**10 Gb/s pluggable optical transceiver, 10 km**

**Who needs it and why**
- Network operators link switches and routers over a pair of single-mode fibres. They swap modules from the front aisle with the host running.
- Volume: 100,000 a year.

**What it must fit**
- Host cage to INF-8077i: body 18.35 x 8.5 mm (±0.1), 69 mm deep behind the cage mouth. The host's heat sink rides on one broad face.
- Cage fingers: one in each side wall, 3.5 mm high at mid-height, with its free end 19 mm behind the mouth.
- Host socket: 30 contacts, 15 a face at 0.8 mm. Card 1.0 mm thick and 13.2 mm wide, 2.25 mm inside the face opposite the sink, ending 63.6 mm behind the mouth.
- Duplex LC plugs to IEC 61754-20: axes 6.25 mm apart, fibre stub 9.9 mm behind the catch.

**Targets**
- 10GBASE-LR at 1310 nm; at most 2.5 W; case 0 to 70 °C.
- Ahead of the cage mouth, with the release shut and no plugs: at most 10 mm long, 25 mm wide and 15 mm high.
- At most 45 g.
- Holds against an 80 N pull on the fibres.
- Withstands 40 N going in and 30 N coming out.
- Released without tools by one finger, under 20 N, and resets itself.
- Cannot be released by accident while fibres are plugged in.
- Shielded all round; signal ground isolated from the shell.
- Moulded plastics that stay on in service are V-0; the part the user touches is blue.
- Empty ports are kept clean.

**Cost**
- Mechanical parts, without optics and electronics: 6 dollars a set.

**Our shop and suppliers**
- We place and test boards, align optics and assemble. Regular suppliers mill, turn, extrude, cast, mould, press, wind, etch, plate, print and cut sheet goods.

**Design reasoning**

**What the cage leaves me**

The cage, the socket and the LC standard fix most of the outside. I measure x from the front of the nose. With 9 mm ahead of the mouth, the module is 78 mm long. The LC catches sit at x = 1.2, so the fibre stubs lie at x = 11.1, already 2.1 mm inside the cage. The optics follow, then the board.

The loads are 80 N on the fibres, 40 N going in and 30 N coming out. I size the fibre pull at 90 N.

**Shell**

Two milled aluminium halves at five minutes each and 40 dollars an hour would cost 6.7 dollars, more than the whole allowance. A folded sheet box would still need a separate port block and something solid for the cage fingers to hold. I choose zinc die castings, nickel plated. Zinc fills the 0.6 mm wall that I need between the spring pockets and the optics' bay. A solid zinc body would weigh 18.35 x 8.5 x 69 mm x 6.7 g/cm³ = 72 g, so both pieces are hollow, with a 0.8 mm floor and a 0.8 mm roof, 0.65 mm under the label.

Parting the shell at mid-height would split the LC ports and the latch shoulders between two castings. I part it instead at the board's upper face, 2.25 mm below the label. One housing then holds the ports, optics, board and latch, and the cover is a shallow lid. The ports need one slide in the die and the sides one each. The pivot holes are drilled. The LC ports get no draft, since the standard sets their size.

**Holding and letting go**

Each cage finger drops into a side pocket and bears on a shoulder at x = 28. A 1.8 mm slot splits the shoulder, so a 3.5 mm finger bears on 1.7 mm of height. The release arm lies under the finger and leaves about 0.47 mm of square face in contact. At 45 N a side that is 45 / (1.7 x 0.47) = 56 MPa, against a yield of about 200 MPa for cast zinc. The four LC catches are each 1.05 x 1.25 mm, so 90 N puts 17 MPa on them, and under 50 MPa of bending in their roots.

To let go, something must lift both fingers flush with the sides, 19 mm behind the mouth. A collar pulled straight forward would be simplest, but nothing would stop it while fibres are in. A bail hinged on the nose swings up across the ports, so a fitted plug stands in its way. The bail draws a slider whose two arms run back along the body.

The slider is 0.5 mm half-hard 304 strip in channels 0.6 mm deep. Its arms dip into the pockets and ride on their floors. Narrow tips pass through the slots in the shoulders. After 1.4 mm of stroke the flat crest of each tip spans the shoulder and holds the finger flush. The drawn stroke is 2 mm.

The bail's bar lies 9.85 mm from the pivot and sweeps 13.8 mm in 80 degrees, about seven times the slider's travel. That leverage keeps the finger force low. Shut, its grip stands 1.5 mm beyond the flange with a 1.4 mm gap behind it for a fingertip.

Pulling the module out through the slider would load its small lugs. A horn on each bail leg therefore meets a stud on the nose, and the 30 N goes through bail, pins and studs. The bail is 0.7 mm spring-hard 301. If the finger heaves square to the legs, each pin sees about 37 N. At 1.8 mm from the nose that is 37 x 1.8 / 0.242 mm³ = 275 MPa in the 1.35 mm shank, which suits cold-worked 304 wire.

Two springs push the slider home, which resets the latch, and swing the bail back to about 15 degrees from shut. There the hook lets go of the slider, and a finger clicks the bail shut over its detent. With 0.2 mm wire, a 1.4 mm mean coil and 14 turns, the rate is 70,000 x 0.2⁴ / (8 x 1.4³ x 14) = 0.36 N/mm. Fitted 2.5 mm short of free length, each gives 0.9 N, rising to 1.6 N with the slider drawn.

**Optics and board must not fight**

The optics are located by the ports and the board by the socket, so I keep them apart. Each barrel and neck lies in saddles, and its collar passes the LC plug's spring force to a rib. A cast retainer holds the necks down. The flex tails cross to the board in a slack loop.

Two posts sit in notches in the board's edges and locate it within about 0.07 mm. They take the socket's 40 N. Even standing free of the side wall and taking it all, a post would see 40 N x 4.95 mm / 3.2 mm³ = 62 MPa at its foot.

**Heat**

The chips face the sink side; on the other face their heat would have to cross the board. Each sits over a pedestal with a 4 x 4 x 1 mm pad squeezed to 0.8 mm. Taking 3 W/m·K for the pad, 0.8 mm over 16 mm² is 17 K/W, or 10 K for the 0.6 W transmit chip. A third pad lies under the laser.

**A seam longer than half a wave**

Between front and rear screws the seam runs 52.5 mm. Half a wavelength at 5 GHz is 30 mm, so a bare joint could radiate. More screws would need 2.8 mm bosses where the side wall is only 1.4 mm thick. I run a conductive silicone bead along each side instead, squeezed from 1.0 to 0.8 mm. At the board's corners the beads clamp bare laminate, which keeps signal ground off the shell. A conductive gasket round both barrels closes the front. The optics are ordered with receptacles insulated from their cans.

**Processes and bought parts**

At 100,000 a year the slider and bail come from progressive dies. The V-0 nylon grip is moulded round the bail, the pins are cold headed and the springs coiled. The gaskets are transfer moulded and the rubber dust plug is pressed. Label and pads are cut with steel rule. I buy the optics, the chips and five M1.4 x 5 thread-forming screws.

**Order of assembly**

The chips and optics are soldered to the board; the retainer and front gasket go on the optics. Pads go into the housing, then this group drops straight in. The slider is lowered 3.1 mm ahead of its place, so that its tips clear the shoulders, and pushed home. Springs, cover with its beads, and screws follow. The cams are greased, the bail slides on from the front, and the pins are pressed in. Label and dust plug finish it.

**Check against the brief**

- Cage, socket and LC sizes: met as drawn; castings to be gauged.
- Ahead of the mouth: met, at 9.0 mm long, 22.4 mm wide over the pins and 13.3 mm high, against 10, 25 and 15 mm.
- Mass: met by estimate, about 40 g of the 45 g allowed.
- 80 N on the fibres: shoulders and catches have ample margin at 90 N; to be tested in a cage.
- 40 N in: the posts have ample margin; the board's notches are to be tested.
- 30 N out: to be tested. I estimate 820 MPa in the bail, so its order must name a yield above that.
- Release under 20 N: estimated at 12 N, to be tested.
- Self-reset: missed in part. The bail's last 15 degrees or so take a finger; it must shut by itself before the design is released, which takes a spring on the bail strong enough to close the detent. The latch's return is to be tested. The springs suffice only with greased cams, which I estimate would lock above a friction of 0.33. Dry steel exceeds that, so the grease must be shown to last.
- Release stroke: play under load cuts it to an estimated 1.8 mm, and 1.6 mm at the ends of the tolerances, against the 1.4 mm needed. That is my thinnest margin.
- No release with fibres in: not shown. A plug's bare 4.5 mm body would stop the bail only after about 0.8 mm of stroke, when the tips have already lifted the fingers off the shoulders' square faces. The plug's latch lever must stop it sooner; to be drawn in, then tried with real plugs.
- Power: met by estimate; the chips and optics take 0.6 + 0.4 + 0.15 + 0.1 = 1.25 W, half the limit. Case temperature is to be tested in a host.
- 10GBASE-LR, swapping with the host running, shielding and ground isolation: to be tested. The two fast chips' pin-outs are still assumed.
- V-0 and blue: the grip is blue; V-0 isn't shown until its grade is listed at the 0.6 mm wall.
- Clean ports: missed in part. The dust plug fills the square ports and caps both barrels, but the latch slots below them stay open, so the plug must grow to cover them.
- Cost: not costed; the 6 dollars need quotes for the whole set. Casting, progressive dies and one drilling step serve it.

design.py (build123d, millimetres) builds the pieces and their assembly, and ends with product, the parts list, where each made piece names the folder of its shop programs. Its other words: bodies: what moves as one, the first standing still; joins: how the copies of a body hold; joints: a tree, each at 0 in the pose drawn; after: joints that move first; holds_by: the pair that keeps a setting, or hand, or load; loose: taken away before the rest moves; stops: copies that meet at the end of a range; followers: pushed along until they touch; springs: their two ends; order: each copy with the way it comes from, and how far; show: about six seconds of the product at work; stands: false if it is held, hung or bolted down; mounted: what a wall, door or bench holds; part_of: the larger machine; yearly: how many are made in a year; spec: the ratings, loads, sizes and flows of such a product; tools: tool points with their payload.

FILE: design.py
"""10 Gb/s XFP optical transceiver, lying label up. x runs from the nose to the card edge."""
from math import cos, hypot, radians, sin, tan

from build123d import *


# Body that slides into the XFP cage (INF-8077i)
LENGTH, WIDTH, HEIGHT, STOP_X = 78, 18.35, 8.5, 9
SIDE = WIDTH / 2
SINK_Z = 3  # the face on which the host's heat sink rides
LABEL_Z = SINK_Z + HEIGHT
SEAM_Z = LABEL_Z - 2.25
AXIS_Z = SINK_Z + HEIGHT / 2
WALL, PLAY, CLEAR, RUN = 0.9, 0.05, 0.15, 0.2  # the wall, and the gaps of located, cast and running fits
PLATE, DRAFT, ROOT_R = 0.8, 2, 0.3
FLOOR_Z, ROOF_Z = SINK_Z + PLATE, LABEL_Z - PLATE
NOSE_L, NOSE_Z1, FLANGE_Z1, COVER_X, COVER_END, HOOD_LEAN = 8.1, 12.6, 13.3, 8.2, 66, 0.7
NOSE_SIDE = SIDE - 0.6
NOSE_Z0, NOSE_R, NOSE_CHAMFER, FLANGE_Z0 = 2.7, 2, 0.5, 1.5  # room for the bail, and for a fingertip behind it
LEAD, LEAD_L = 0.3, 0.6  # lead-in at the end that enters the cage
NOSE_DRAFT, CORE_X, CORE_Y, BOARD_GAP = 0.1, 4.5, 5.3, 0.2
INNER_Y, REAR_WALL_X = SIDE - WALL, COVER_END - WALL
LABEL_X, LABEL_L, LABEL_W, LABEL_R, LABEL_T, RECESS = 40.9, 38.8, 15.8, 1, 0.1, 0.15

# Duplex LC receptacle (IEC 61754-20)
PORT, PORT_Y, CATCH_X = 4.69, 6.25 / 2, 1.2
PORT_END, STUB_X = CATCH_X + 8.75, CATCH_X + 9.9
KEY_W, KEY_Z, WINDOW_L, LEVER_L = 2.6, AXIS_Z - 3.3, 3, 5
BULKHEAD_X = PORT_END + 0.7

# Optical subassemblies, their receptacles insulated from their cans, and what seats them
BARREL_D, FERRULE_D, SLEEVE_L, COLLAR_D, COLLAR_L, NECK_D = 2.9, 1.25, 4, 4.1, 0.6, 3
TOSA_L, TOSA_D, ROSA_L, ROSA_D, CAN_X, HEADER_L = 10, 5.3, 8.5, 5, 4.4, 1.1
FLEX_W, FLEX_T, FLEX_LAP = 4.8, 0.1, 2.2
LOOP_X, LOOP_Z = 22.7, 5.2  # the slack loop of the flex tails
GASKET_T, GASKET_SEAT, GASKET_LIP_W, SQUEEZE = 1, 1.35, 6, 0.2  # its seat leaves it room to bulge; the cover squeezes its rim
COLLAR_X = BULKHEAD_X + GASKET_SEAT
RETAINER_X, RETAINER_T, RETAINER_SIDE, RETAINER_Z1 = COLLAR_X + COLLAR_L, 1.5, 5.3, 10
SEAT_Y, BAY_Y, LATCH_WALL_Y, TRAY_Y = 5.5, 6.2, 7.1, 7.75  # inner faces beside the collars, the cans, the latch pockets and the board
SEAT_END, LEDGE_END, LATCH_WALL_END, REAR_LEDGE = 14.6, 27.5, 31.5, 58

# Seam gaskets; each runs along a side wall, and at both ledges over the board's bare edge, which it clamps
BEAD_W, BEAD_H, BEAD_R, BEAD_Y, BEAD_IN = 0.6, 1, 1, 8.1, 6.5
BEAD = [(13, BEAD_IN), (LEDGE_END - 0.5, BEAD_IN), (LEDGE_END + 1.1, BEAD_Y), (REAR_LEDGE - 1.1, BEAD_Y), (REAR_LEDGE + 0.5, BEAD_IN), (REAR_LEDGE + 3.7, BEAD_IN)]
GROOVE_Z, LIP_Y, LIP_H = SEAM_Z + BEAD_H - SQUEEZE, 6.95, 2

# Board; its tongue fits the 30-pin XFP socket (INF-8077i)
BOARD_T, CARD_END, CARD_W, BEVEL = 1, 72.6, 13.2, 0.3
BOARD_X, BOARD_W = 24, 13.6
BOARD_Z = SEAM_Z - BOARD_T
CHIP_X, CHIP, CHIP_H = 35.5, 4, 0.9
PAD, PAD_R, PAD_T, LASER_PAD_X = 4, 0.5, 1, 17.7
PEDESTAL_Z = BOARD_Z - CHIP_H - PAD_T + SQUEEZE

# Cover screws, M1.4 countersunk (JCIS 10-70)
SCREW_D, SCREW_HEAD, SCREW_RIM, SCREW_SUNK = 1.4, 2, 0.18, 0.1
FRONT_SCREWS = [(11.3, -7.2), (11.3, 7.2)]
REAR_SCREWS = [(63.8, -6.8), (63.8, 6.8)]
MIDDLE_SCREW = (64.5, 0)
SCREWS = [*FRONT_SCREWS, *REAR_SCREWS, MIDDLE_SCREW]
SCREW_L, PILOT_D, PILOT_L, PILOT_DRAFT, CLEAR_D = 5, 1.27, 3.5, 0.5, 1.5
BOSS_D, NOTCH_D, BOARD_HOLE = 2.8, 3, 3.2

# Slider
SLIDER_T, SLIDER_R, STROKE, OVERRUN = 0.5, 0.5, 2, 0.1
SLIDER_Y = SIDE - SLIDER_T / 2  # middle of cheek and arm
BRACE_Z = NOSE_Z1 + RUN  # underside
BRACE_X0, BRACE_X1, SCALLOP_X = 1.8, NOSE_L, 3.9
SCALLOP = [(BRACE_X0, 7.2, 1), (SCALLOP_X, 5.3, 2.5)]  # x, y, radius
ARM_Z0, ARM_Z1, GUSSET, TIP_W = AXIS_Z - 1.8, AXIS_Z + 1.8, 1.3, 1.4
RAMP_X, ARM_END, DIP_X, SHOULDER_X, RAMP_ANGLE, TIP_ANGLE = 24.5, 27.3, 27.9, 28, 14, 35
LAND_L, TAIL_L = 1.05, 0.65  # the tip's flat crest, flush with the side, and its tail, turned in to lead into the cage
DIP = (DIP_X - RAMP_X) * tan(radians(RAMP_ANGLE))
CREST_X = DIP_X + DIP / tan(radians(TIP_ANGLE))
TIP_X = CREST_X + LAND_L + TAIL_L
ARM = [(BRACE_X1, SLIDER_Y), (RAMP_X, SLIDER_Y), (DIP_X, SLIDER_Y - DIP), (CREST_X, SLIDER_Y), (CREST_X + LAND_L, SLIDER_Y),
       (TIP_X, SLIDER_Y - TAIL_L * tan(radians(TIP_ANGLE)))]
POCKET_Y, SHOULDER_LEAD = 7.87, 0.25  # the arm's dip rides on the pocket's floor
WAY_IN = TIP_X + 0.3 - SHOULDER_X  # the slider is lowered so far ahead of its place
LUG_X0, LUG_X1, LUG_Z, LUG_Y = 5.1, 6.2, 8.3, 10.75
LUG_ROOT_X0, LUG_ROOT_X1, RELIEF, RELIEF_PAST = 4.7, 6.8, 0.65, 0.25
WAIST = [(LUG_ROOT_X1 + RELIEF, 6.85, 1), (9, 6.85, 0.5), (10, ARM_Z0, 0.5)]  # clears the bail's stop

# Return springs, and the tabs that they push, each with a nose that enters the coil
SPRING_X, SPRING_Y, SPRING_Z, SPRING_D, SPRING_WIRE, SPRING_L = 13.6, 7.75, 8.35, 1.6, 0.2, 7
SPRING_FREE, SPRING_COILS = 9.5, 14
TAB_X, TAB_W, TAB_Y, TAB_NOSE = SPRING_X + SPRING_L, 1.6, 6.95, 0.8

# Bail, grip and pivot pins; x and z from the pivot
PIVOT_X, PIVOT_Z, SWING = 3.5, 10.8, 80
BAIL_T, BAIL_R, BAIL_Y, BAIL_REACH = 0.7, 2.8, 9.8, 9.5  # Y and REACH are inside sizes
BAR_X0, BAR_X1 = -0.6, 2.6  # the bar inside the grip
LEG_X0, LEG_Z1, SHANK_X, HOOK_X, HOOK_Z, HEEL_X, HEEL_Z = -1.9, 2.5, 1.1, 4.1, -2.15, 4.4, -5.5
PIVOT_HOLE, HUB_X, THROAT_R, THROAT_W, THROAT_ANGLE, NOTCH_R = 1.9, -0.1, 2.2, 0.8, 18, 0.6
# Degrees of swing, how far the hook has drawn the lug, and how far the lug rides up in the pivot's play; it idles past the detent
CAM = [(12, -0.1, 0), (SWING, STROKE, 0), (SWING, 1.55, 0.45)]
# A stud on the nose stops the leg's shank when shut and its horn when open; a pip clicks into the shut leg
STUD_ANGLE, STUD_R0, STUD_R1, HORN_R = -62, 4.75, 5.6, 5.35
PIP_X, PIP_Z, PIP_D, PIP_HOLE, PIP_BITE = -0.2, -5.1, 1.4, 0.9, 0.12
GRIP_SKIN, GRIP_TOP, GRIP_R = 0.6, BAIL_R - BAIL_REACH, 0.3
PIN_D, PIN_L, JOURNAL_D, HEAD_D, HEAD_H = 1.35, 2.6, 1.7, 2.6, 0.45
JOURNAL_L = BAIL_Y + BAIL_T + 2 * PIP_BITE - NOSE_SIDE  # room for the legs to spring over the pips
SLOT_L = STROKE + OVERRUN - (PIVOT_HOLE - JOURNAL_D) / 2  # the slider's slot ends on the pin
PIN_HOLE, PIN_HOLE_L = 1.3, 3  # takes the knurled shank up to its shoulder

# Dust plug
PLUG_L, PLUG_W, PLUG_H, PLUG_OUT = 4.5, 13.6, 5.4, 20
PRONG, PRONG_L, RIB, RIB_W, CAP_L, PLUG_WALL = 4.6, 8.5, 0.25, 1.2, 6, 1.2

BOTH = (-1, 1)


def block(x0, x1, y0, y1, z0, z1, mode=Mode.ADD):
    """A box between two corners."""
    with Locations(((x0 + x1) / 2, (y0 + y1) / 2, (z0 + z1) / 2)):
        return Box(abs(x1 - x0), abs(y1 - y0), abs(z1 - z0), mode=mode)


def outline(plane, corners):
    """A sketch through corners (u, v) or (u, v, radius)."""
    with BuildSketch(plane) as sketch:
        with BuildLine():
            Polyline([c[:2] for c in corners], close=True)
        make_face()
        for u, v, *radius in corners:
            if radius:
                fillet(sketch.vertices().sort_by_distance((u, v, 0))[0], radius[0])
    return sketch.sketch


def strip(plane, middle, radius, thickness):
    """The section of a bent strip, from its middle line and inside radius."""
    with BuildSketch(plane) as sketch:
        with BuildLine():
            FilletPolyline(middle, radius=radius + thickness / 2)
        trace(line_width=thickness)
    return sketch.sketch


def mirrored(half):
    """Corners on +y with their images on -y, anticlockwise."""
    return [(x, -y, *radius) for x, y, *radius in half] + half[::-1]


def pocket(corners, mouth, end):
    """Sinks a drafted pocket with a rounded floor, from its mouth up or down."""
    core = extrude(outline(Plane.XY.offset(mouth), corners), end - mouth, taper=DRAFT, mode=Mode.PRIVATE).solid()
    floor = core.faces().sort_by(Axis.Z)[0 if end < mouth else -1]
    add(core.fillet(ROOT_R, floor.edges()), mode=Mode.SUBTRACT)


def polar(radius, angle):
    return radius * cos(radians(angle)), radius * sin(radians(angle))


def saddles(plane, diameter):
    """Two seats, open toward the plane's y, on whose floors rounds of this diameter lie on the optical axes."""
    mouth = diameter / 2 + PLAY + HEIGHT * tan(radians(DRAFT))
    with BuildSketch(plane) as seats:
        with Locations([(side * PORT_Y, PLAY) for side in BOTH]):
            Circle(diameter / 2 + PLAY)
            Polygon((-diameter / 2 - PLAY, 0), (diameter / 2 + PLAY, 0), (mouth, HEIGHT), (-mouth, HEIGHT), align=None)
    return seats.sketch


def make_port_core():
    """The room of one LC port, about its optical axis."""
    with BuildPart() as core:
        block(0, PORT_END, -PORT / 2, PORT / 2, -PORT / 2, PORT / 2)
        fillet(core.edges().filter_by_position(Axis.X, PLAY, LENGTH), ROOT_R)
        with BuildSketch(Plane.YZ):  # lead-in
            RectangleRounded(PORT + 0.4, PORT + 0.4, 0.6)
        extrude(amount=0.3, taper=45)
        block(0, PORT_END, -KEY_W / 2, KEY_W / 2, KEY_Z - AXIS_Z, 0)  # keyway
        block(0, CATCH_X + WINDOW_L, -PORT / 2, PORT / 2, KEY_Z - AXIS_Z, 0)  # way in for the latch's ears
        block(0, CATCH_X, -KEY_W / 2, KEY_W / 2, NOSE_Z0 - AXIS_Z, 0)  # slot for its lever, between the catches
    return core.part


def make_stud():
    """The bail's stop and detent pip, about the pivot on the nose's far side."""
    rear, bottom, top = polar(STUD_R1, STUD_ANGLE), HEEL_Z + CLEAR, BAIL_Y + PIP_BITE - NOSE_SIDE
    with BuildPart() as stud:
        revolve(outline(Plane.XY, [(0, 0), (PIP_D / 2, 0), (PIP_D / 2, top, PIP_D / 2 - PLAY), (0, top)]).moved(Location((PIP_X, 0, PIP_Z))), Axis((PIP_X, 0, PIP_Z), (0, 1, 0)))
        extrude(outline(Plane.XZ, [(SHANK_X, bottom), (rear[0], bottom, 0.2), rear, polar(STUD_R0, STUD_ANGLE), (SHANK_X, CLEAR - STUD_R0)]), BAIL_Y + BAIL_T + PIP_BITE - NOSE_SIDE, dir=(0, 1, 0))
        block(PIP_X, SHANK_X, 0, top / 2, bottom, CLEAR - STUD_R0)
    return stud.part


def make_housing(drilled=True):
    with BuildPart() as housing:
        extrude(outline(Plane.XZ, [(NOSE_L, SINK_Z), (LENGTH, SINK_Z), (LENGTH - HOOD_LEAN, SEAM_Z, 1), (NOSE_L, SEAM_Z)]), SIDE, both=True)
        fillet(housing.edges().filter_by(Axis.X).group_by(Axis.Z)[0], 0.3)
        # Nose, and under it the flange that stops the module on the cage
        for x0, x1, z0, z1, radius in ((0, NOSE_L, NOSE_Z0, NOSE_Z1, NOSE_R), (NOSE_L, STOP_X, FLANGE_Z0, FLOOR_Z, 1)):
            extrude(outline(Plane.YZ.offset(x0), [(-NOSE_SIDE, z0, radius), (NOSE_SIDE, z0, radius), (NOSE_SIDE, z1, 0.4), (-NOSE_SIDE, z1, 0.4)]), x1 - x0)
        for wedge in ([(0, NOSE_Z0), (NOSE_CHAMFER, NOSE_Z0), (0, NOSE_Z0 + NOSE_CHAMFER)],  # room for the bail
                      [(NOSE_L, SEAM_Z), (NOSE_L, NOSE_Z1), (NOSE_L - NOSE_DRAFT, NOSE_Z1)],  # draft
                      [(LENGTH - LEAD_L, SINK_Z), (LENGTH, SINK_Z), (LENGTH, SINK_Z + LEAD)]):  # lifts the heat sink
            extrude(outline(Plane.XZ, wedge), SIDE, both=True, mode=Mode.SUBTRACT)
        stud = make_stud().moved(Location((PIVOT_X, NOSE_SIDE, PIVOT_Z)))
        add([stud, stud.mirror(Plane.XZ)])
        # Roof of the ports, clear of the cover's bosses; the nose is cored down to it under the brace
        block(NOSE_L - NOSE_DRAFT, BULKHEAD_X, CLEAR - BAY_Y, BAY_Y - CLEAR, SEAM_Z, ROOF_Z - CLEAR)
        pocket(mirrored([(CORE_X, CORE_Y, 0.6), (STOP_X, CORE_Y)]), NOSE_Z1, ROOF_Z - CLEAR)
        with BuildSketch(Plane.XY.offset(SEAM_Z)):
            with Locations(FRONT_SCREWS):
                Circle(BOSS_D / 2 + PLAY + CLEAR)
        extrude(amount=HEIGHT, mode=Mode.SUBTRACT)
        # Tray, with ledges for the board's four corners
        pocket(mirrored([(BULKHEAD_X, SEAT_Y, 0.4), (SEAT_END, SEAT_Y), (SEAT_END + 1, BAY_Y), (LEDGE_END, BAY_Y), (LEDGE_END + 1, LATCH_WALL_Y),
                         (LATCH_WALL_END, LATCH_WALL_Y), (LATCH_WALL_END + 1, TRAY_Y), (REAR_LEDGE - 1.5, TRAY_Y), (REAR_LEDGE, BAY_Y), (REAR_WALL_X, BAY_Y, 0.6)]), SEAM_Z, FLOOR_Z)
        block(BOARD_X - 0.5, COVER_END + 1, -LATCH_WALL_Y, LATCH_WALL_Y, BOARD_Z, SEAM_Z, Mode.SUBTRACT)
        # The optics drop into two saddles each: barrel in the ports' end wall, neck on a rib
        with BuildSketch(Plane.XY.offset(FLOOR_Z)):
            with Locations((RETAINER_X + RETAINER_T / 2, 0)):
                Rectangle(RETAINER_T + PLAY, 2 * BAY_Y)
        rib = extrude(amount=AXIS_Z - CLEAR - FLOOR_Z, taper=DRAFT / 2, mode=Mode.PRIVATE).solid()
        add(rib.chamfer(ROOT_R, None, rib.edges().filter_by(Axis.Y).group_by(Axis.Z)[-1]))
        for x0, x1, diameter in ((STUB_X - SLEEVE_L - RUN, COLLAR_X, BARREL_D), (COLLAR_X, SEAT_END, NECK_D)):
            extrude(saddles(Plane.YZ.offset(x0).shift_origin((x0, 0, AXIS_Z)), diameter), x1 - x0, mode=Mode.SUBTRACT)
        # Hood under the card edge, and the wall in front of it
        pocket(mirrored([(COVER_END, INNER_Y, 0.6), (LENGTH + 1, INNER_Y)]), SEAM_Z, FLOOR_Z)
        block(REAR_WALL_X - 1, COVER_END + 1, -BAY_Y, BAY_Y, BOARD_Z - BOARD_GAP, SEAM_Z, Mode.SUBTRACT)
        # Screw posts, which locate the board and take the plugging force, and pedestals that take the chips' heat
        foot = BOSS_D / 2 + (SEAM_Z - FLOOR_Z) * tan(radians(DRAFT))
        post = revolve(outline(Plane.XZ, [(0, FLOOR_Z), (foot, FLOOR_Z), (BOSS_D / 2, SEAM_Z, ROOT_R), (0, SEAM_Z)]), Axis.Z, mode=Mode.PRIVATE)
        with Locations(*REAR_SCREWS, MIDDLE_SCREW):
            add(post)
        with BuildSketch(Plane.XY.offset(PEDESTAL_Z)):
            with Locations([(CHIP_X, side * PORT_Y) for side in BOTH]):
                RectangleRounded(PAD + 0.4, PAD + 0.4, 0.5)
        extrude(amount=FLOOR_Z - PEDESTAL_Z, taper=-DRAFT)
        fillet([edge for edge in housing.edges().filter_by_position(Axis.Z, FLOOR_Z - PLAY, FLOOR_Z + PLAY)
                if abs(edge.center().X - CHIP_X) < PAD and abs(edge.center().Y) < BAY_Y], ROOT_R)
        with BuildSketch(Plane.XY.offset(SEAM_Z)):
            with Locations(SCREWS):
                Circle(PILOT_D / 2)
        extrude(amount=-PILOT_L, taper=PILOT_DRAFT, mode=Mode.SUBTRACT)
        for side in BOTH:
            # LC port, and the window behind its catches
            add(make_port_core().moved(Location((0, side * PORT_Y, AXIS_Z))), mode=Mode.SUBTRACT)
            for length, width in ((WINDOW_L, PORT), (LEVER_L, KEY_W)):
                block(CATCH_X, CATCH_X + length, side * PORT_Y - width / 2, side * PORT_Y + width / 2, NOSE_Z0, KEY_Z, Mode.SUBTRACT)
            # Channel for the slider's arm; it deepens to the latch pocket and ends at two shoulders, between which the tip always stays
            channel = [(NOSE_L, SIDE), (NOSE_L, NOSE_SIDE), (RAMP_X - WAY_IN, NOSE_SIDE), (DIP_X - WAY_IN - RUN, POCKET_Y),
                       (SHOULDER_X, POCKET_Y), (SHOULDER_X, SIDE - SHOULDER_LEAD), (SHOULDER_X + SHOULDER_LEAD, SIDE)]
            extrude(outline(Plane.XY.offset(ARM_Z0 - RUN), [(x, side * y) for x, y in channel]), HEIGHT, dir=(0, 0, 1), mode=Mode.SUBTRACT)
            block(SHOULDER_X, SHOULDER_X + WAY_IN, side * POCKET_Y, side * SIDE, AXIS_Z - TIP_W / 2 - RUN, AXIS_Z + TIP_W / 2 + RUN, Mode.SUBTRACT)
            # Spring pocket, whose end stops the slider at rest
            room = SPRING_D / 2 + CLEAR
            block(SPRING_X, TAB_X + TAB_W, side * (SPRING_Y - room), side * SIDE, SPRING_Z - room, SEAM_Z, Mode.SUBTRACT)
            wedge = [(LENGTH - LEAD_L, side * SIDE), (LENGTH + LEAD_L, side * SIDE), (LENGTH + LEAD_L, side * (SIDE - 2 * LEAD))]
            extrude(outline(Plane.XY.offset(SINK_Z), wedge), HEIGHT, dir=(-HOOD_LEAN, 0, SEAM_Z - SINK_Z), mode=Mode.SUBTRACT)
            if drilled:
                with Locations(Plane((PIVOT_X, side * NOSE_SIDE, PIVOT_Z), z_dir=(0, side, 0))):
                    Hole(PIN_HOLE / 2, PIN_HOLE_L)
    return housing.part


def make_cover():
    with BuildPart() as cover:
        profile = [(COVER_X, SEAM_Z + GUSSET), (COVER_X + GUSSET, SEAM_Z), (COVER_END, SEAM_Z), (COVER_END, LABEL_Z, 0.4), (COVER_X, LABEL_Z)]
        extrude(outline(Plane.XZ, profile), SIDE, both=True)
        fillet(cover.edges().filter_by(Axis.X).group_by(Axis.Z)[-1], 0.2)
        # Flange that stops the module on the cage
        extrude(outline(Plane.YZ.offset(COVER_X), [(-SIDE, ROOF_Z), (SIDE, ROOF_Z), (SIDE, FLANGE_Z1, 1), (-SIDE, FLANGE_Z1, 1)]), STOP_X - COVER_X)
        # Hollow; the broad rims close on the EMI gasket and over the spring pockets, and stand clear of the board
        pocket(mirrored([(COVER_X - 1, BAY_Y), (BULKHEAD_X + CLEAR, BAY_Y), (BULKHEAD_X + CLEAR, SEAT_Y), (LEDGE_END, SEAT_Y), (LEDGE_END + 1.5, LIP_Y),
                         (REAR_LEDGE - 1.5, LIP_Y), (REAR_LEDGE, SEAT_Y), (REAR_WALL_X, SEAT_Y, 0.6)]), SEAM_Z, ROOF_Z)
        block(BOARD_X - 0.5, COVER_END, -LIP_Y, LIP_Y, SEAM_Z, SEAM_Z + BOARD_GAP, Mode.SUBTRACT)
        for side in BOTH:  # lips that lap the seam and stiffen the cover, and grooves for the seam gaskets
            block(LATCH_WALL_END + 1.5, REAR_LEDGE - 2, side * LIP_Y, side * (TRAY_Y - CLEAR), SEAM_Z - LIP_H, SEAM_Z)
            groove = strip(Plane.XY.offset(SEAM_Z), [(x, side * y) for x, y in BEAD], BEAD_R - CLEAR, BEAD_W + 2 * CLEAR)
            extrude(groove, GROOVE_Z - SEAM_Z, dir=(0, 0, 1), mode=Mode.SUBTRACT)
        with BuildSketch(Plane.XY.offset(SEAM_Z)):  # bosses
            with Locations(SCREWS):
                Circle(BOSS_D / 2)
        extrude(amount=ROOF_Z - SEAM_Z, taper=-DRAFT)
        with BuildSketch(Plane.XY.offset(LABEL_Z)):
            with Locations((LABEL_X, 0)):
                RectangleRounded(LABEL_L + 0.4, LABEL_W + 0.4, LABEL_R + 0.2)
        extrude(amount=-RECESS, mode=Mode.SUBTRACT)
        with Locations([(x, y, LABEL_Z - SCREW_SUNK - SCREW_RIM + PLAY) for x, y in SCREWS]):
            CounterSinkHole(CLEAR_D / 2, SCREW_HEAD / 2 + PLAY, counter_sink_angle=90)
    return cover.part

def make_slider():
    brace, bend = BRACE_Z + SLIDER_T / 2, SLIDER_R + SLIDER_T / 2
    lug_root, tab_root = LUG_Z + bend, SPRING_Z - bend
    with BuildPart() as slider:
        # Half of the brace with its cheek, and the arm with its dip and tip
        extrude(strip(Plane.YZ.offset(BRACE_X0), [(0, brace), (SLIDER_Y, brace), (SLIDER_Y, ARM_Z0)], SLIDER_R, SLIDER_T), BRACE_X1 - BRACE_X0, dir=(1, 0, 0))
        extrude(strip(Plane.XY.offset(ARM_Z0), ARM, SLIDER_R, SLIDER_T), ARM_Z1 + GUSSET - ARM_Z0, dir=(0, 0, 1))
        tip0, tip1, relief = AXIS_Z - TIP_W / 2, AXIS_Z + TIP_W / 2, lug_root + RELIEF_PAST
        side_view = [(BRACE_X0, FLANGE_Z1), (BRACE_X0, relief), (LUG_ROOT_X0, relief, 0.24), (LUG_ROOT_X0, lug_root),
                     (LUG_ROOT_X1, lug_root), (LUG_ROOT_X1, relief, 0.24), (LUG_ROOT_X1 + RELIEF, relief, 0.24), *WAIST,
                     (ARM_END, ARM_Z0, 0.3), (ARM_END, tip0, 0.2), (TIP_X + 1, tip0), (TIP_X + 1, tip1), (ARM_END, tip1, 0.2),
                     (ARM_END, ARM_Z1, 0.3), (BRACE_X1 + GUSSET, ARM_Z1), (BRACE_X1, ARM_Z1 + GUSSET), (BRACE_X1, FLANGE_Z1)]
        extrude(outline(Plane.XZ, side_view), WIDTH, both=True, mode=Mode.INTERSECT)
        scallop = [(0, NOSE_SIDE), (BRACE_X0, NOSE_SIDE), *SCALLOP, (SCALLOP_X, 0), (0, 0)]
        extrude(outline(Plane.XY.offset(BRACE_Z), scallop), SLIDER_T, dir=(0, 0, 1), mode=Mode.SUBTRACT)
        # Slot for the pivot pin, notch round the spring tab
        with BuildSketch(Plane.XZ):
            with Locations((PIVOT_X + SLOT_L / 2, PIVOT_Z)):
                SlotCenterToCenter(SLOT_L, PIVOT_HOLE)
            with Locations((TAB_X + TAB_W + RELIEF, tab_root - RELIEF_PAST)):
                RectangleRounded(TAB_NOSE + TAB_W + 2 * RELIEF, 3, 0.25, align=(Align.MAX, Align.MIN))
        extrude(amount=-WIDTH, mode=Mode.SUBTRACT)
        # The lug is broad through its bend, where it also centres the bail, and narrow under the hook
        extrude(strip(Plane.YZ.offset(LUG_ROOT_X0), [(SLIDER_Y, relief), (SLIDER_Y, LUG_Z), (LUG_Y, LUG_Z)], SLIDER_R, SLIDER_T), LUG_ROOT_X1 - LUG_ROOT_X0, dir=(1, 0, 0))
        for x0, x1 in ((LUG_ROOT_X0, LUG_X0), (LUG_X1, LUG_ROOT_X1)):
            block(x0, x1, SLIDER_Y + bend, LUG_Y, ARM_Z0, ARM_Z1, Mode.SUBTRACT)
        tab = [(SLIDER_Y, tab_root - RELIEF_PAST), (SLIDER_Y, SPRING_Z), (TAB_Y, SPRING_Z)]
        extrude(strip(Plane.YZ.offset(TAB_X), tab, SLIDER_R, SLIDER_T), TAB_W, dir=(1, 0, 0))
        with BuildSketch(Plane.XY.offset(SPRING_Z)):
            with Locations((TAB_X, SPRING_Y)):
                RectangleRounded(2 * TAB_NOSE, TAB_NOSE, 0.3)
        extrude(amount=SLIDER_T / 2, both=True)
        mirror(about=Plane.XZ)
    return slider.part


def cam_point(swung, drawn, lifted):
    """Where the working corner of the slider's lug lies on the bail's leg at this swing, stroke and lift."""
    x, z, turn = LUG_X1 - PIVOT_X - drawn, LUG_Z + lifted - SLIDER_T / 2 - PIVOT_Z, radians(swung)
    return x * cos(turn) - z * sin(turn), x * sin(turn) + z * cos(turn)


def cam_window():
    """The hook's inner arc draws the lug forward, steeply enough for the springs to drive the bail back; a notch leaves the slider free."""
    rise, throat = [cam_point(*place) for place in CAM], polar(THROAT_R, THROAT_ANGLE)
    x, z = LUG_X0 - PIVOT_X - STROKE - OVERRUN + NOTCH_R - 0.1, LUG_Z - PIVOT_Z
    with BuildSketch() as window:
        with BuildLine():
            ThreePointArc(rise)
            Polyline(rise[-1], throat, (HUB_X, 0), (x, z), (x, z - NOTCH_R), (rise[0][0], z - NOTCH_R), rise[0])
        make_face()
        with Locations((x, z)):
            Circle(NOTCH_R)
        with Locations(throat):
            Circle(THROAT_W / 2)
        with Locations((HUB_X, 0)):  # the hub, tangent to the notch and set back from the riding lug
            Circle(hypot(x - HUB_X, z) - NOTCH_R, mode=Mode.SUBTRACT)
    return window.sketch


def leg_corners():
    """Outline of a leg, from the bar's front edge over horn, hook and heel to its rear edge: x, z, radius."""
    horn, bend = STUD_ANGLE + SWING, BAIL_R - BAIL_REACH
    return [(BAR_X0, bend + 0.1, 0.2), (LEG_X0, PIP_Z - 0.4, 1), (LEG_X0, LEG_Z1, 1), (HOOK_X + 0.6, LEG_Z1, 0.6), (*polar(HORN_R, horn), 0.1),
            (HOOK_X, HOOK_X * tan(radians(horn)), 0.2), (HOOK_X, HOOK_Z, 0.35), (SHANK_X, HOOK_Z), (SHANK_X, HEEL_Z, 0.1),
            (HEEL_X, HEEL_Z, 0.35), (HEEL_X, HEEL_Z - 0.85, 0.35), (BAR_X1, bend + 0.1, 0.1)]


def bail_section(skin=0):
    """The U of the bail, or of the grip round it."""
    y, z = BAIL_Y + BAIL_T / 2, -BAIL_REACH - BAIL_T / 2
    return strip(Plane.YZ, [(-y, 3), (-y, z), (y, z), (y, 3)], BAIL_R - skin, BAIL_T + 2 * skin)


def make_bail():
    with BuildPart() as bail:
        extrude(bail_section(), WIDTH, both=True)
        extrude(outline(Plane.XZ, [(BAR_X0, -PIVOT_Z), *leg_corners(), (BAR_X1, -PIVOT_Z)]), WIDTH, both=True, mode=Mode.INTERSECT)
        with BuildSketch(Plane.XZ):
            Circle(PIVOT_HOLE / 2)
            with Locations((PIP_X, PIP_Z)):
                Circle(PIP_HOLE / 2)
            add(cam_window())
        extrude(amount=WIDTH, both=True, mode=Mode.SUBTRACT)
    return bail.part


def make_grip():
    """A closed sleeve round the bar and both bends; a fingertip hooks its square rear face."""
    with BuildPart() as grip:
        extrude(bail_section(GRIP_SKIN), WIDTH, both=True)
        with BuildSketch(Plane.XZ):
            with Locations(((BAR_X0 + BAR_X1) / 2, GRIP_TOP - HEIGHT)):
                RectangleRounded(BAR_X1 - BAR_X0 + 2 * GRIP_SKIN, 2 * HEIGHT, GRIP_SKIN - PLAY)
        extrude(amount=WIDTH, both=True, mode=Mode.INTERSECT)
        fillet(grip.faces().sort_by(Axis.Z)[0].edges().filter_by(Axis.Y), GRIP_R)
        add(make_bail(), mode=Mode.SUBTRACT)
    return grip.part


PIN_PROFILE = [(0, -PIN_L), (PIN_D / 2 - 0.15, -PIN_L), (PIN_D / 2, 0.3 - PIN_L), (PIN_D / 2, 0), (JOURNAL_D / 2, 0), (JOURNAL_D / 2, JOURNAL_L),
               (HEAD_D / 2, JOURNAL_L), (HEAD_D / 2, JOURNAL_L + HEAD_H, 0.35), (0, JOURNAL_L + HEAD_H)]


def make_pivot_pin():
    with BuildPart() as pin:
        revolve(outline(Plane.XZ, PIN_PROFILE), Axis.Z)
    return pin.part


def make_spring():
    with BuildPart() as spring:
        with BuildSketch():
            Circle(SPRING_D / 2)
            Circle(SPRING_D / 2 - SPRING_WIRE, mode=Mode.SUBTRACT)
        extrude(amount=SPRING_L)
    return spring.part


def make_retainer():
    """The upper saddle of both necks; its origin lies on the optical axes' plane."""
    with BuildPart() as retainer:
        extrude(outline(Plane.XY, [(-RETAINER_SIDE, CLEAR), (RETAINER_SIDE, CLEAR), *[(side * RETAINER_SIDE, RETAINER_Z1 - AXIS_Z, 0.8) for side in (1, -1)]]), RETAINER_T)
        extrude(saddles(Plane.XY.rotated((0, 0, 180)), NECK_D), RETAINER_T, mode=Mode.SUBTRACT)
    return retainer.part


def make_gasket():
    """A wall that fills the shell's whole section round both barrels; its lip presses the retainer down."""
    bottom, top = FLOOR_Z - SQUEEZE - AXIS_Z, ROOF_Z + SQUEEZE - AXIS_Z
    with BuildPart() as gasket:
        with BuildSketch():
            add(outline(Plane.XY, [(-SEAT_Y, bottom, 0.5), (SEAT_Y, bottom, 0.5), (SEAT_Y + SQUEEZE, top, 0.5), (-SEAT_Y - SQUEEZE, top, 0.5)]))
            with Locations([(side * PORT_Y, 0) for side in BOTH]):
                Circle(BARREL_D / 2 - PLAY, mode=Mode.SUBTRACT)
        extrude(amount=GASKET_T)
        block(-GASKET_LIP_W / 2, GASKET_LIP_W / 2, RETAINER_Z1 - AXIS_Z, top, 0, GASKET_T + COLLAR_L + RETAINER_T)
    return gasket.part


def make_seam_gasket():
    with BuildPart() as gasket:
        extrude(strip(Plane.XY, BEAD, BEAD_R, BEAD_W), BEAD_H, dir=(0, 0, 1))
    return gasket.part


def make_osa(length, can):
    """A bought LC optical subassembly with its flex tail; the origin is the end of its fibre stub."""
    collar = COLLAR_X - STUB_X
    steps = [(-SLEEVE_L, BARREL_D), (collar, COLLAR_D), (collar + COLLAR_L, NECK_D), (collar + COLLAR_L + RETAINER_T + 0.1, COLLAR_D),
             (CAN_X, can), (length - HEADER_L, can + 0.3), (length, 0)]  # where each diameter begins
    profile = [(0, 0), (0, FERRULE_D / 2), (0.3 - SLEEVE_L, FERRULE_D / 2), (-SLEEVE_L, FERRULE_D / 2 + 0.3)]
    for (x0, d), (x1, _) in zip(steps, steps[1:]):
        profile += [(x0, d / 2), (x1, d / 2)]
    with BuildPart() as osa:
        revolve(outline(Plane.XY, [*profile, (length, 0)]), Axis.X)
        x, z, rise, low = length + FLEX_T / 2, BOARD_Z - AXIS_Z - FLEX_T / 2, LOOP_X - STUB_X, LOOP_Z - AXIS_Z
        extrude(strip(Plane.XZ, [(x, 1.4), (x, low), (rise, low), (rise, z), (BOARD_X + FLEX_LAP - STUB_X, z)], 0.6, FLEX_T), FLEX_W / 2, both=True)
    return osa.part


def make_board():
    """The bare board, parts side up; it lies turned over in the module."""
    with BuildPart() as board:
        step = REAR_SCREWS[0][0]
        extrude(outline(Plane.XY, mirrored([(BOARD_X, BOARD_W / 2), (step, BOARD_W / 2), (step, CARD_W / 2), (CARD_END, CARD_W / 2)])), BOARD_T, dir=(0, 0, 1))
        chamfer(board.edges().filter_by(Axis.Y).group_by(Axis.X)[-1], BEVEL)
        with Locations(REAR_SCREWS):
            Hole(NOTCH_D / 2)
        with Locations(MIDDLE_SCREW):
            Hole(BOARD_HOLE / 2)
    return board.part


def make_chip():
    with BuildPart() as chip:
        block(-CHIP / 2, CHIP / 2, -CHIP / 2, CHIP / 2, 0, CHIP_H)
    return chip.part


def make_thermal_pad():
    with BuildPart() as pad:
        with BuildSketch():
            RectangleRounded(PAD, PAD, PAD_R)
        extrude(amount=PAD_T)
    return pad.part


def make_label():
    with BuildPart() as label:
        with BuildSketch():
            RectangleRounded(LABEL_L, LABEL_W, LABEL_R)
        extrude(amount=LABEL_T)
    return label.part


def make_dust_plug():
    """Handle below z = 0, prongs above."""
    ports = [(side * PORT_Y, 0) for side in BOTH]
    with BuildPart() as plug:
        with BuildSketch():
            RectangleRounded(PLUG_W, PLUG_H, 0.3)
        extrude(amount=-PLUG_L)
        with BuildSketch():
            with Locations(ports):
                RectangleRounded(PRONG, PRONG, 0.5)
        extrude(amount=PRONG_L)
        chamfer(plug.edges().group_by(Axis.Z)[-1], 0.25)
        with BuildSketch():  # ribs that grip the ports' sides
            with Locations(ports):
                SlotOverall(PRONG + 2 * RIB, RIB_W)
        extrude(amount=PRONG_L / 2)
        with BuildSketch(Plane.XY.offset(PRONG_L)):  # caps over the barrels
            with Locations(ports):
                Circle(BARREL_D / 2 + PLAY)
        extrude(amount=-CAP_L, mode=Mode.SUBTRACT)
        with BuildSketch(Plane.XY.offset(-PLUG_L)):  # cored handle
            with Locations(ports):
                RectangleRounded(PRONG, PLUG_H - 2 * PLUG_WALL, 0.6)
        extrude(amount=PLUG_L - PLUG_WALL, taper=DRAFT, mode=Mode.SUBTRACT)
    return plug.part


def make_screw():
    head = SCREW_RIM + (SCREW_HEAD - SCREW_D) / 2
    with BuildPart() as screw:
        revolve(outline(Plane.XZ, [(0, 0), (SCREW_HEAD / 2, 0), (SCREW_HEAD / 2, -SCREW_RIM), (SCREW_D / 2, -head), (SCREW_D / 2, -SCREW_L), (0, -SCREW_L)]), Axis.Z)
        with BuildSketch():  # cross recess
            Rectangle(1.3, 0.35)
            Rectangle(0.35, 1.3)
        extrude(amount=-0.5, taper=10, mode=Mode.SUBTRACT)
    return screw.part


if __name__ == "__main__":
    along_x, turned_over = (90, 90, 0), (180, 0, 0)
    pin, spring, pad, chip, screw, bead = make_pivot_pin(), make_spring(), make_thermal_pad(), make_chip(), make_screw(), make_seam_gasket()
    assembly = Compound(children=[
        Location((0, 0, 0)) * make_housing(),  # Housing-1
        Location((0, 0, 0)) * make_cover(),  # Cover-1
        *[Location((x, y, LABEL_Z - SCREW_SUNK)) * screw for x, y in SCREWS],  # Cover screw
        Location((0, 0, GROOVE_Z), turned_over) * bead,  # Seam gasket-1
        Location((0, 0, GROOVE_Z - BEAD_H)) * bead,  # Seam gasket-2
        Location((LABEL_X, 0, LABEL_Z - RECESS)) * make_label(),  # Label-1
        Location((0, 0, 0)) * make_slider(),  # Latch slider-1
        Location((PIVOT_X, 0, PIVOT_Z)) * make_bail(),  # Bail-1
        Location((PIVOT_X, 0, PIVOT_Z)) * make_grip(),  # Bail grip-1
        *[Location((PIVOT_X, side * NOSE_SIDE, PIVOT_Z), (-90 * side, 0, 0)) * pin for side in BOTH],  # Pivot pin
        *[Location((SPRING_X, side * SPRING_Y, SPRING_Z), along_x) * spring for side in BOTH],  # Return spring
        Location((0, 0, SEAM_Z), turned_over) * make_board(),  # Board-1
        Location((CHIP_X, -PORT_Y, BOARD_Z), turned_over) * chip,  # Transmit chip-1
        Location((CHIP_X, PORT_Y, BOARD_Z), turned_over) * chip,  # Receive chip-1
        Location((STUB_X, -PORT_Y, AXIS_Z)) * make_osa(TOSA_L, TOSA_D),  # TOSA-1
        Location((STUB_X, PORT_Y, AXIS_Z)) * make_osa(ROSA_L, ROSA_D),  # ROSA-1
        Location((COLLAR_X - GASKET_T, 0, AXIS_Z), along_x) * make_gasket(),  # EMI gasket-1
        Location((RETAINER_X, 0, AXIS_Z), along_x) * make_retainer(),  # Optics retainer-1
        *[Location(place) * pad for place in ((CHIP_X, -PORT_Y, PEDESTAL_Z), (CHIP_X, PORT_Y, PEDESTAL_Z), (LASER_PAD_X, -PORT_Y, FLOOR_Z))],  # Thermal pad
        Location((0, 0, AXIS_Z), along_x) * make_dust_plug(),  # Dust plug-1
    ])

product = {
    "name": "10G XFP LR optical transceiver",
    "yearly": 100000,
    "pieces": {
        "Housing": {"folder": "housing", "material": "zinc", "finish": "nickel"},
        "Cover": {"folder": "cover", "material": "zinc", "finish": "nickel"},
        "Cover screw": {"bought": f"thread-forming countersunk screw M1.4 x {SCREW_L}, JCIS 10-70", "material": "stainless steel 304", "finish": "stainless steel", "grams": 0.07,
                        "threads": [{"male": True, "d": SCREW_D, "pitch": -0.3, "from": [0, 0, -0.5], "to": [0, 0, -SCREW_L]}]},
        "Label": {"folder": "label", "material": "PET", "finish": "white plastic"},
        "Latch slider": {"folder": "slider", "material": "stainless steel 304", "finish": "stainless steel"},  # bought half-hard, 760 MPa yield
        "Bail": {"folder": "bail", "material": "stainless spring steel 301", "finish": "stainless steel"},
        "Bail grip": {"folder": "grip", "material": "PA6 V0", "finish": "#1f4468 plastic"},
        "Pivot pin": {"folder": "pivot_pin", "material": "stainless steel 304", "finish": "stainless steel"},
        "Return spring": {"folder": "spring", "material": "stainless steel 304", "finish": "stainless steel"},
        "Board": {"folder": "board", "material": "FR4", "finish": "green"},
        "Transmit chip": {"bought": "10G retimer and laser driver, QFN-24 4 x 4, 3.3 V 0.6 W", "finish": "black plastic", "grams": 0.04},  # pin-out assumed
        "Receive chip": {"bought": "10G limiting amplifier and retimer, QFN-24 4 x 4, 3.3 V 0.4 W", "finish": "black plastic", "grams": 0.04},  # pin-out assumed
        "TOSA": {"bought": "LC TOSA with flex, 10G 1310 nm DFB laser, isolator and ferrule stub, 0.15 W", "material": "stainless steel 304", "finish": "stainless steel", "grams": 1.2},
        "ROSA": {"bought": "LC ROSA with flex, 10G PIN photodiode, amplifier and ferrule stub, 3.3 V 0.1 W", "material": "stainless steel 304", "finish": "stainless steel", "grams": 0.9},
        "EMI gasket": {"folder": "gasket", "material": "silicone", "finish": "grey rubber"},  # filled with nickel-graphite
        "Seam gasket": {"folder": "seam_gasket", "material": "silicone", "finish": "grey rubber"},  # filled with nickel-graphite
        "Optics retainer": {"folder": "retainer", "material": "zinc", "finish": "nickel"},
        "Thermal pad": {"folder": "thermal_pad", "material": "silicone", "finish": "pink rubber"},  # filled with alumina
        "Dust plug": {"folder": "dust_plug", "material": "rubber EPDM", "finish": "black rubber"},
    },
    "bodies": {"frame": ["Housing-1"], "bail": ["Bail-1", "Bail grip-1"], "slider": ["Latch slider-1"], "plug": ["Dust plug-1"]},
    "joins": [
        ["Bail grip-1", "Bail-1", "overmould"],
        ["Label-1", "Cover-1", "glue"],
        *[[f"Seam gasket-{n}", "Cover-1", "glue"] for n in (1, 2)],  # conductive silicone adhesive
        *[[f"Thermal pad-{n}", "Housing-1", "glue"] for n in (1, 2, 3)],  # by their own tack, then squeezed
        *[[f"Pivot pin-{n}", "Housing-1", "press"] for n in (1, 2)],
        *[[part, "Board-1", "solder"] for part in ("Transmit chip-1", "Receive chip-1", "TOSA-1", "ROSA-1")],
    ],
    "joints": [
        {"name": "plug", "type": "slide", "on": "frame", "moves": "plug", "at": [0, 0, AXIS_Z], "axis": [-1, 0, 0], "range": [0, PLUG_OUT], "loose": True},
        {"name": "bail", "type": "hinge", "on": "frame", "moves": "bail", "at": [PIVOT_X, 0, PIVOT_Z], "axis": [0, 1, 0], "range": [0, SWING], "after": {"plug": PLUG_OUT},
         "holds_by": ["Bail-1", "Housing-1"]},
        {"name": "slider", "type": "slide", "on": "frame", "moves": "slider", "at": [LUG_X1, 0, AXIS_Z], "axis": [-1, 0, 0], "range": [0, STROKE + OVERRUN]},
    ],
    "followers": [{"joint": "slider", "between": ["Latch slider-1", "Bail-1"], "toward": -1}],  # on greased cams
    "stops": [
        {"joint": "bail", "at": 0, "between": ["Bail-1", "Housing-1"]},
        {"joint": "bail", "at": SWING, "between": ["Bail-1", "Housing-1"]},
        {"joint": "slider", "at": 0, "between": ["Latch slider-1", "Housing-1"]},
        {"joint": "slider", "at": STROKE + OVERRUN, "between": ["Latch slider-1", "Pivot pin-1"]},
    ],
    "springs": [{"copy": f"Return spring-{n}", "from": ["frame", [SPRING_X, side * SPRING_Y, SPRING_Z]], "to": ["slider", [TAB_X, side * SPRING_Y, SPRING_Z]]}
                for n, side in enumerate(BOTH, 1)],

    "order": [
        {"put": ["Housing-1"]},
        {"put": ["Thermal pad-1", "Thermal pad-2", "Thermal pad-3"], "from": [0, 0, 1], "travel": 12},
        {"group": "optics", "steps": [
            {"put": ["Board-1"]},
            {"put": ["Transmit chip-1", "Receive chip-1"], "from": [0, 0, -1], "travel": 5},
            {"put": ["TOSA-1", "ROSA-1"], "from": [0, 0, -1], "travel": 8},
            {"put": ["Optics retainer-1"], "from": [0, 0, 1], "travel": 5},
            {"put": ["EMI gasket-1"], "from": [-1, 0, 0], "travel": 8}]},
        {"put": ["@optics"], "from": [0, 0, 1], "travel": 12},
        {"put": ["Latch slider-1"], "path": [[-WAY_IN, 0, 0], [0, 0, 10]]},
        {"put": ["Return spring-1", "Return spring-2"], "from": [0, 0, 1], "travel": 8},  # threaded on the tab's nose, then squeezed and laid in
        {"group": "cover", "steps": [{"put": ["Cover-1"]}, {"put": ["Seam gasket-1", "Seam gasket-2"], "from": [0, 0, -1], "travel": 5}]},
        {"put": ["@cover"], "from": [0, 0, 1], "travel": 8},
        {"put": [f"Cover screw-{n}" for n in range(1, len(SCREWS) + 1)], "from": [0, 0, 1], "travel": 9},
        {"group": "bail", "steps": [{"put": ["Bail-1"]}, {"put": ["Bail grip-1"], "from": [0, 0, -1], "travel": 8}]},  # the grip is moulded in place
        {"put": ["@bail"], "from": [-1, 0, 0], "travel": 12},
        {"put": ["Pivot pin-1"], "from": [0, -1, 0], "travel": 6},
        {"put": ["Pivot pin-2"], "from": [0, 1, 0], "travel": 6},
        {"put": ["Label-1"], "from": [0, 0, 1], "travel": 5},
        {"put": ["Dust plug-1"], "from": [-1, 0, 0], "travel": 12},
    ],
    "show": [{"move": {"plug": PLUG_OUT}, "seconds": 1.2}, {"move": {"bail": SWING}, "seconds": 1.8}, {"move": {"bail": 0}, "seconds": 1.8}, {"move": {"plug": 0}, "seconds": 1.2}],
    "stands": False, "mounted": ["Housing-1"], "part_of": "network switch with an XFP cage",
    "spec": {
        "size": [LENGTH + PLUG_L, 2 * (NOSE_SIDE + JOURNAL_L + HEAD_H), FLANGE_Z1], "grams": 40, "volts": 3.3, "watts": 2.5,  # its power class; it draws 1.2 W
        "mates": [["Housing-1", "XFP module"], ["Housing-1", "LC adapter"], ["Board-1", "XFP card edge"]],
        "swap": {"pull": [-1, 0, 0], "grip": "Bail grip-1", "release": "bail", "tools": False},
        "work": [{"drive": "bail", "by": "finger", "out": "slider", "travel": STROKE, "newtons": 12}],
        "loads": [{"on": "Housing-1", "newtons": 90, "way": [-1, 0, 0], "at": [CATCH_X, 0, KEY_Z]},  # a pull on the fibres
                  {"on": "Housing-1", "newtons": 90, "way": [1, 0, 0], "at": [SHOULDER_X, SIDE - SLIDER_T, ARM_Z0]},  # the cage holding against it
                  {"joint": "bail", "newtons": 30},  # a finger on the bail at its stop
                  {"on": "Board-1", "newtons": 40, "way": [-1, 0, 0], "at": [CARD_END, 0, BOARD_Z + BOARD_T / 2]}],
    },
}
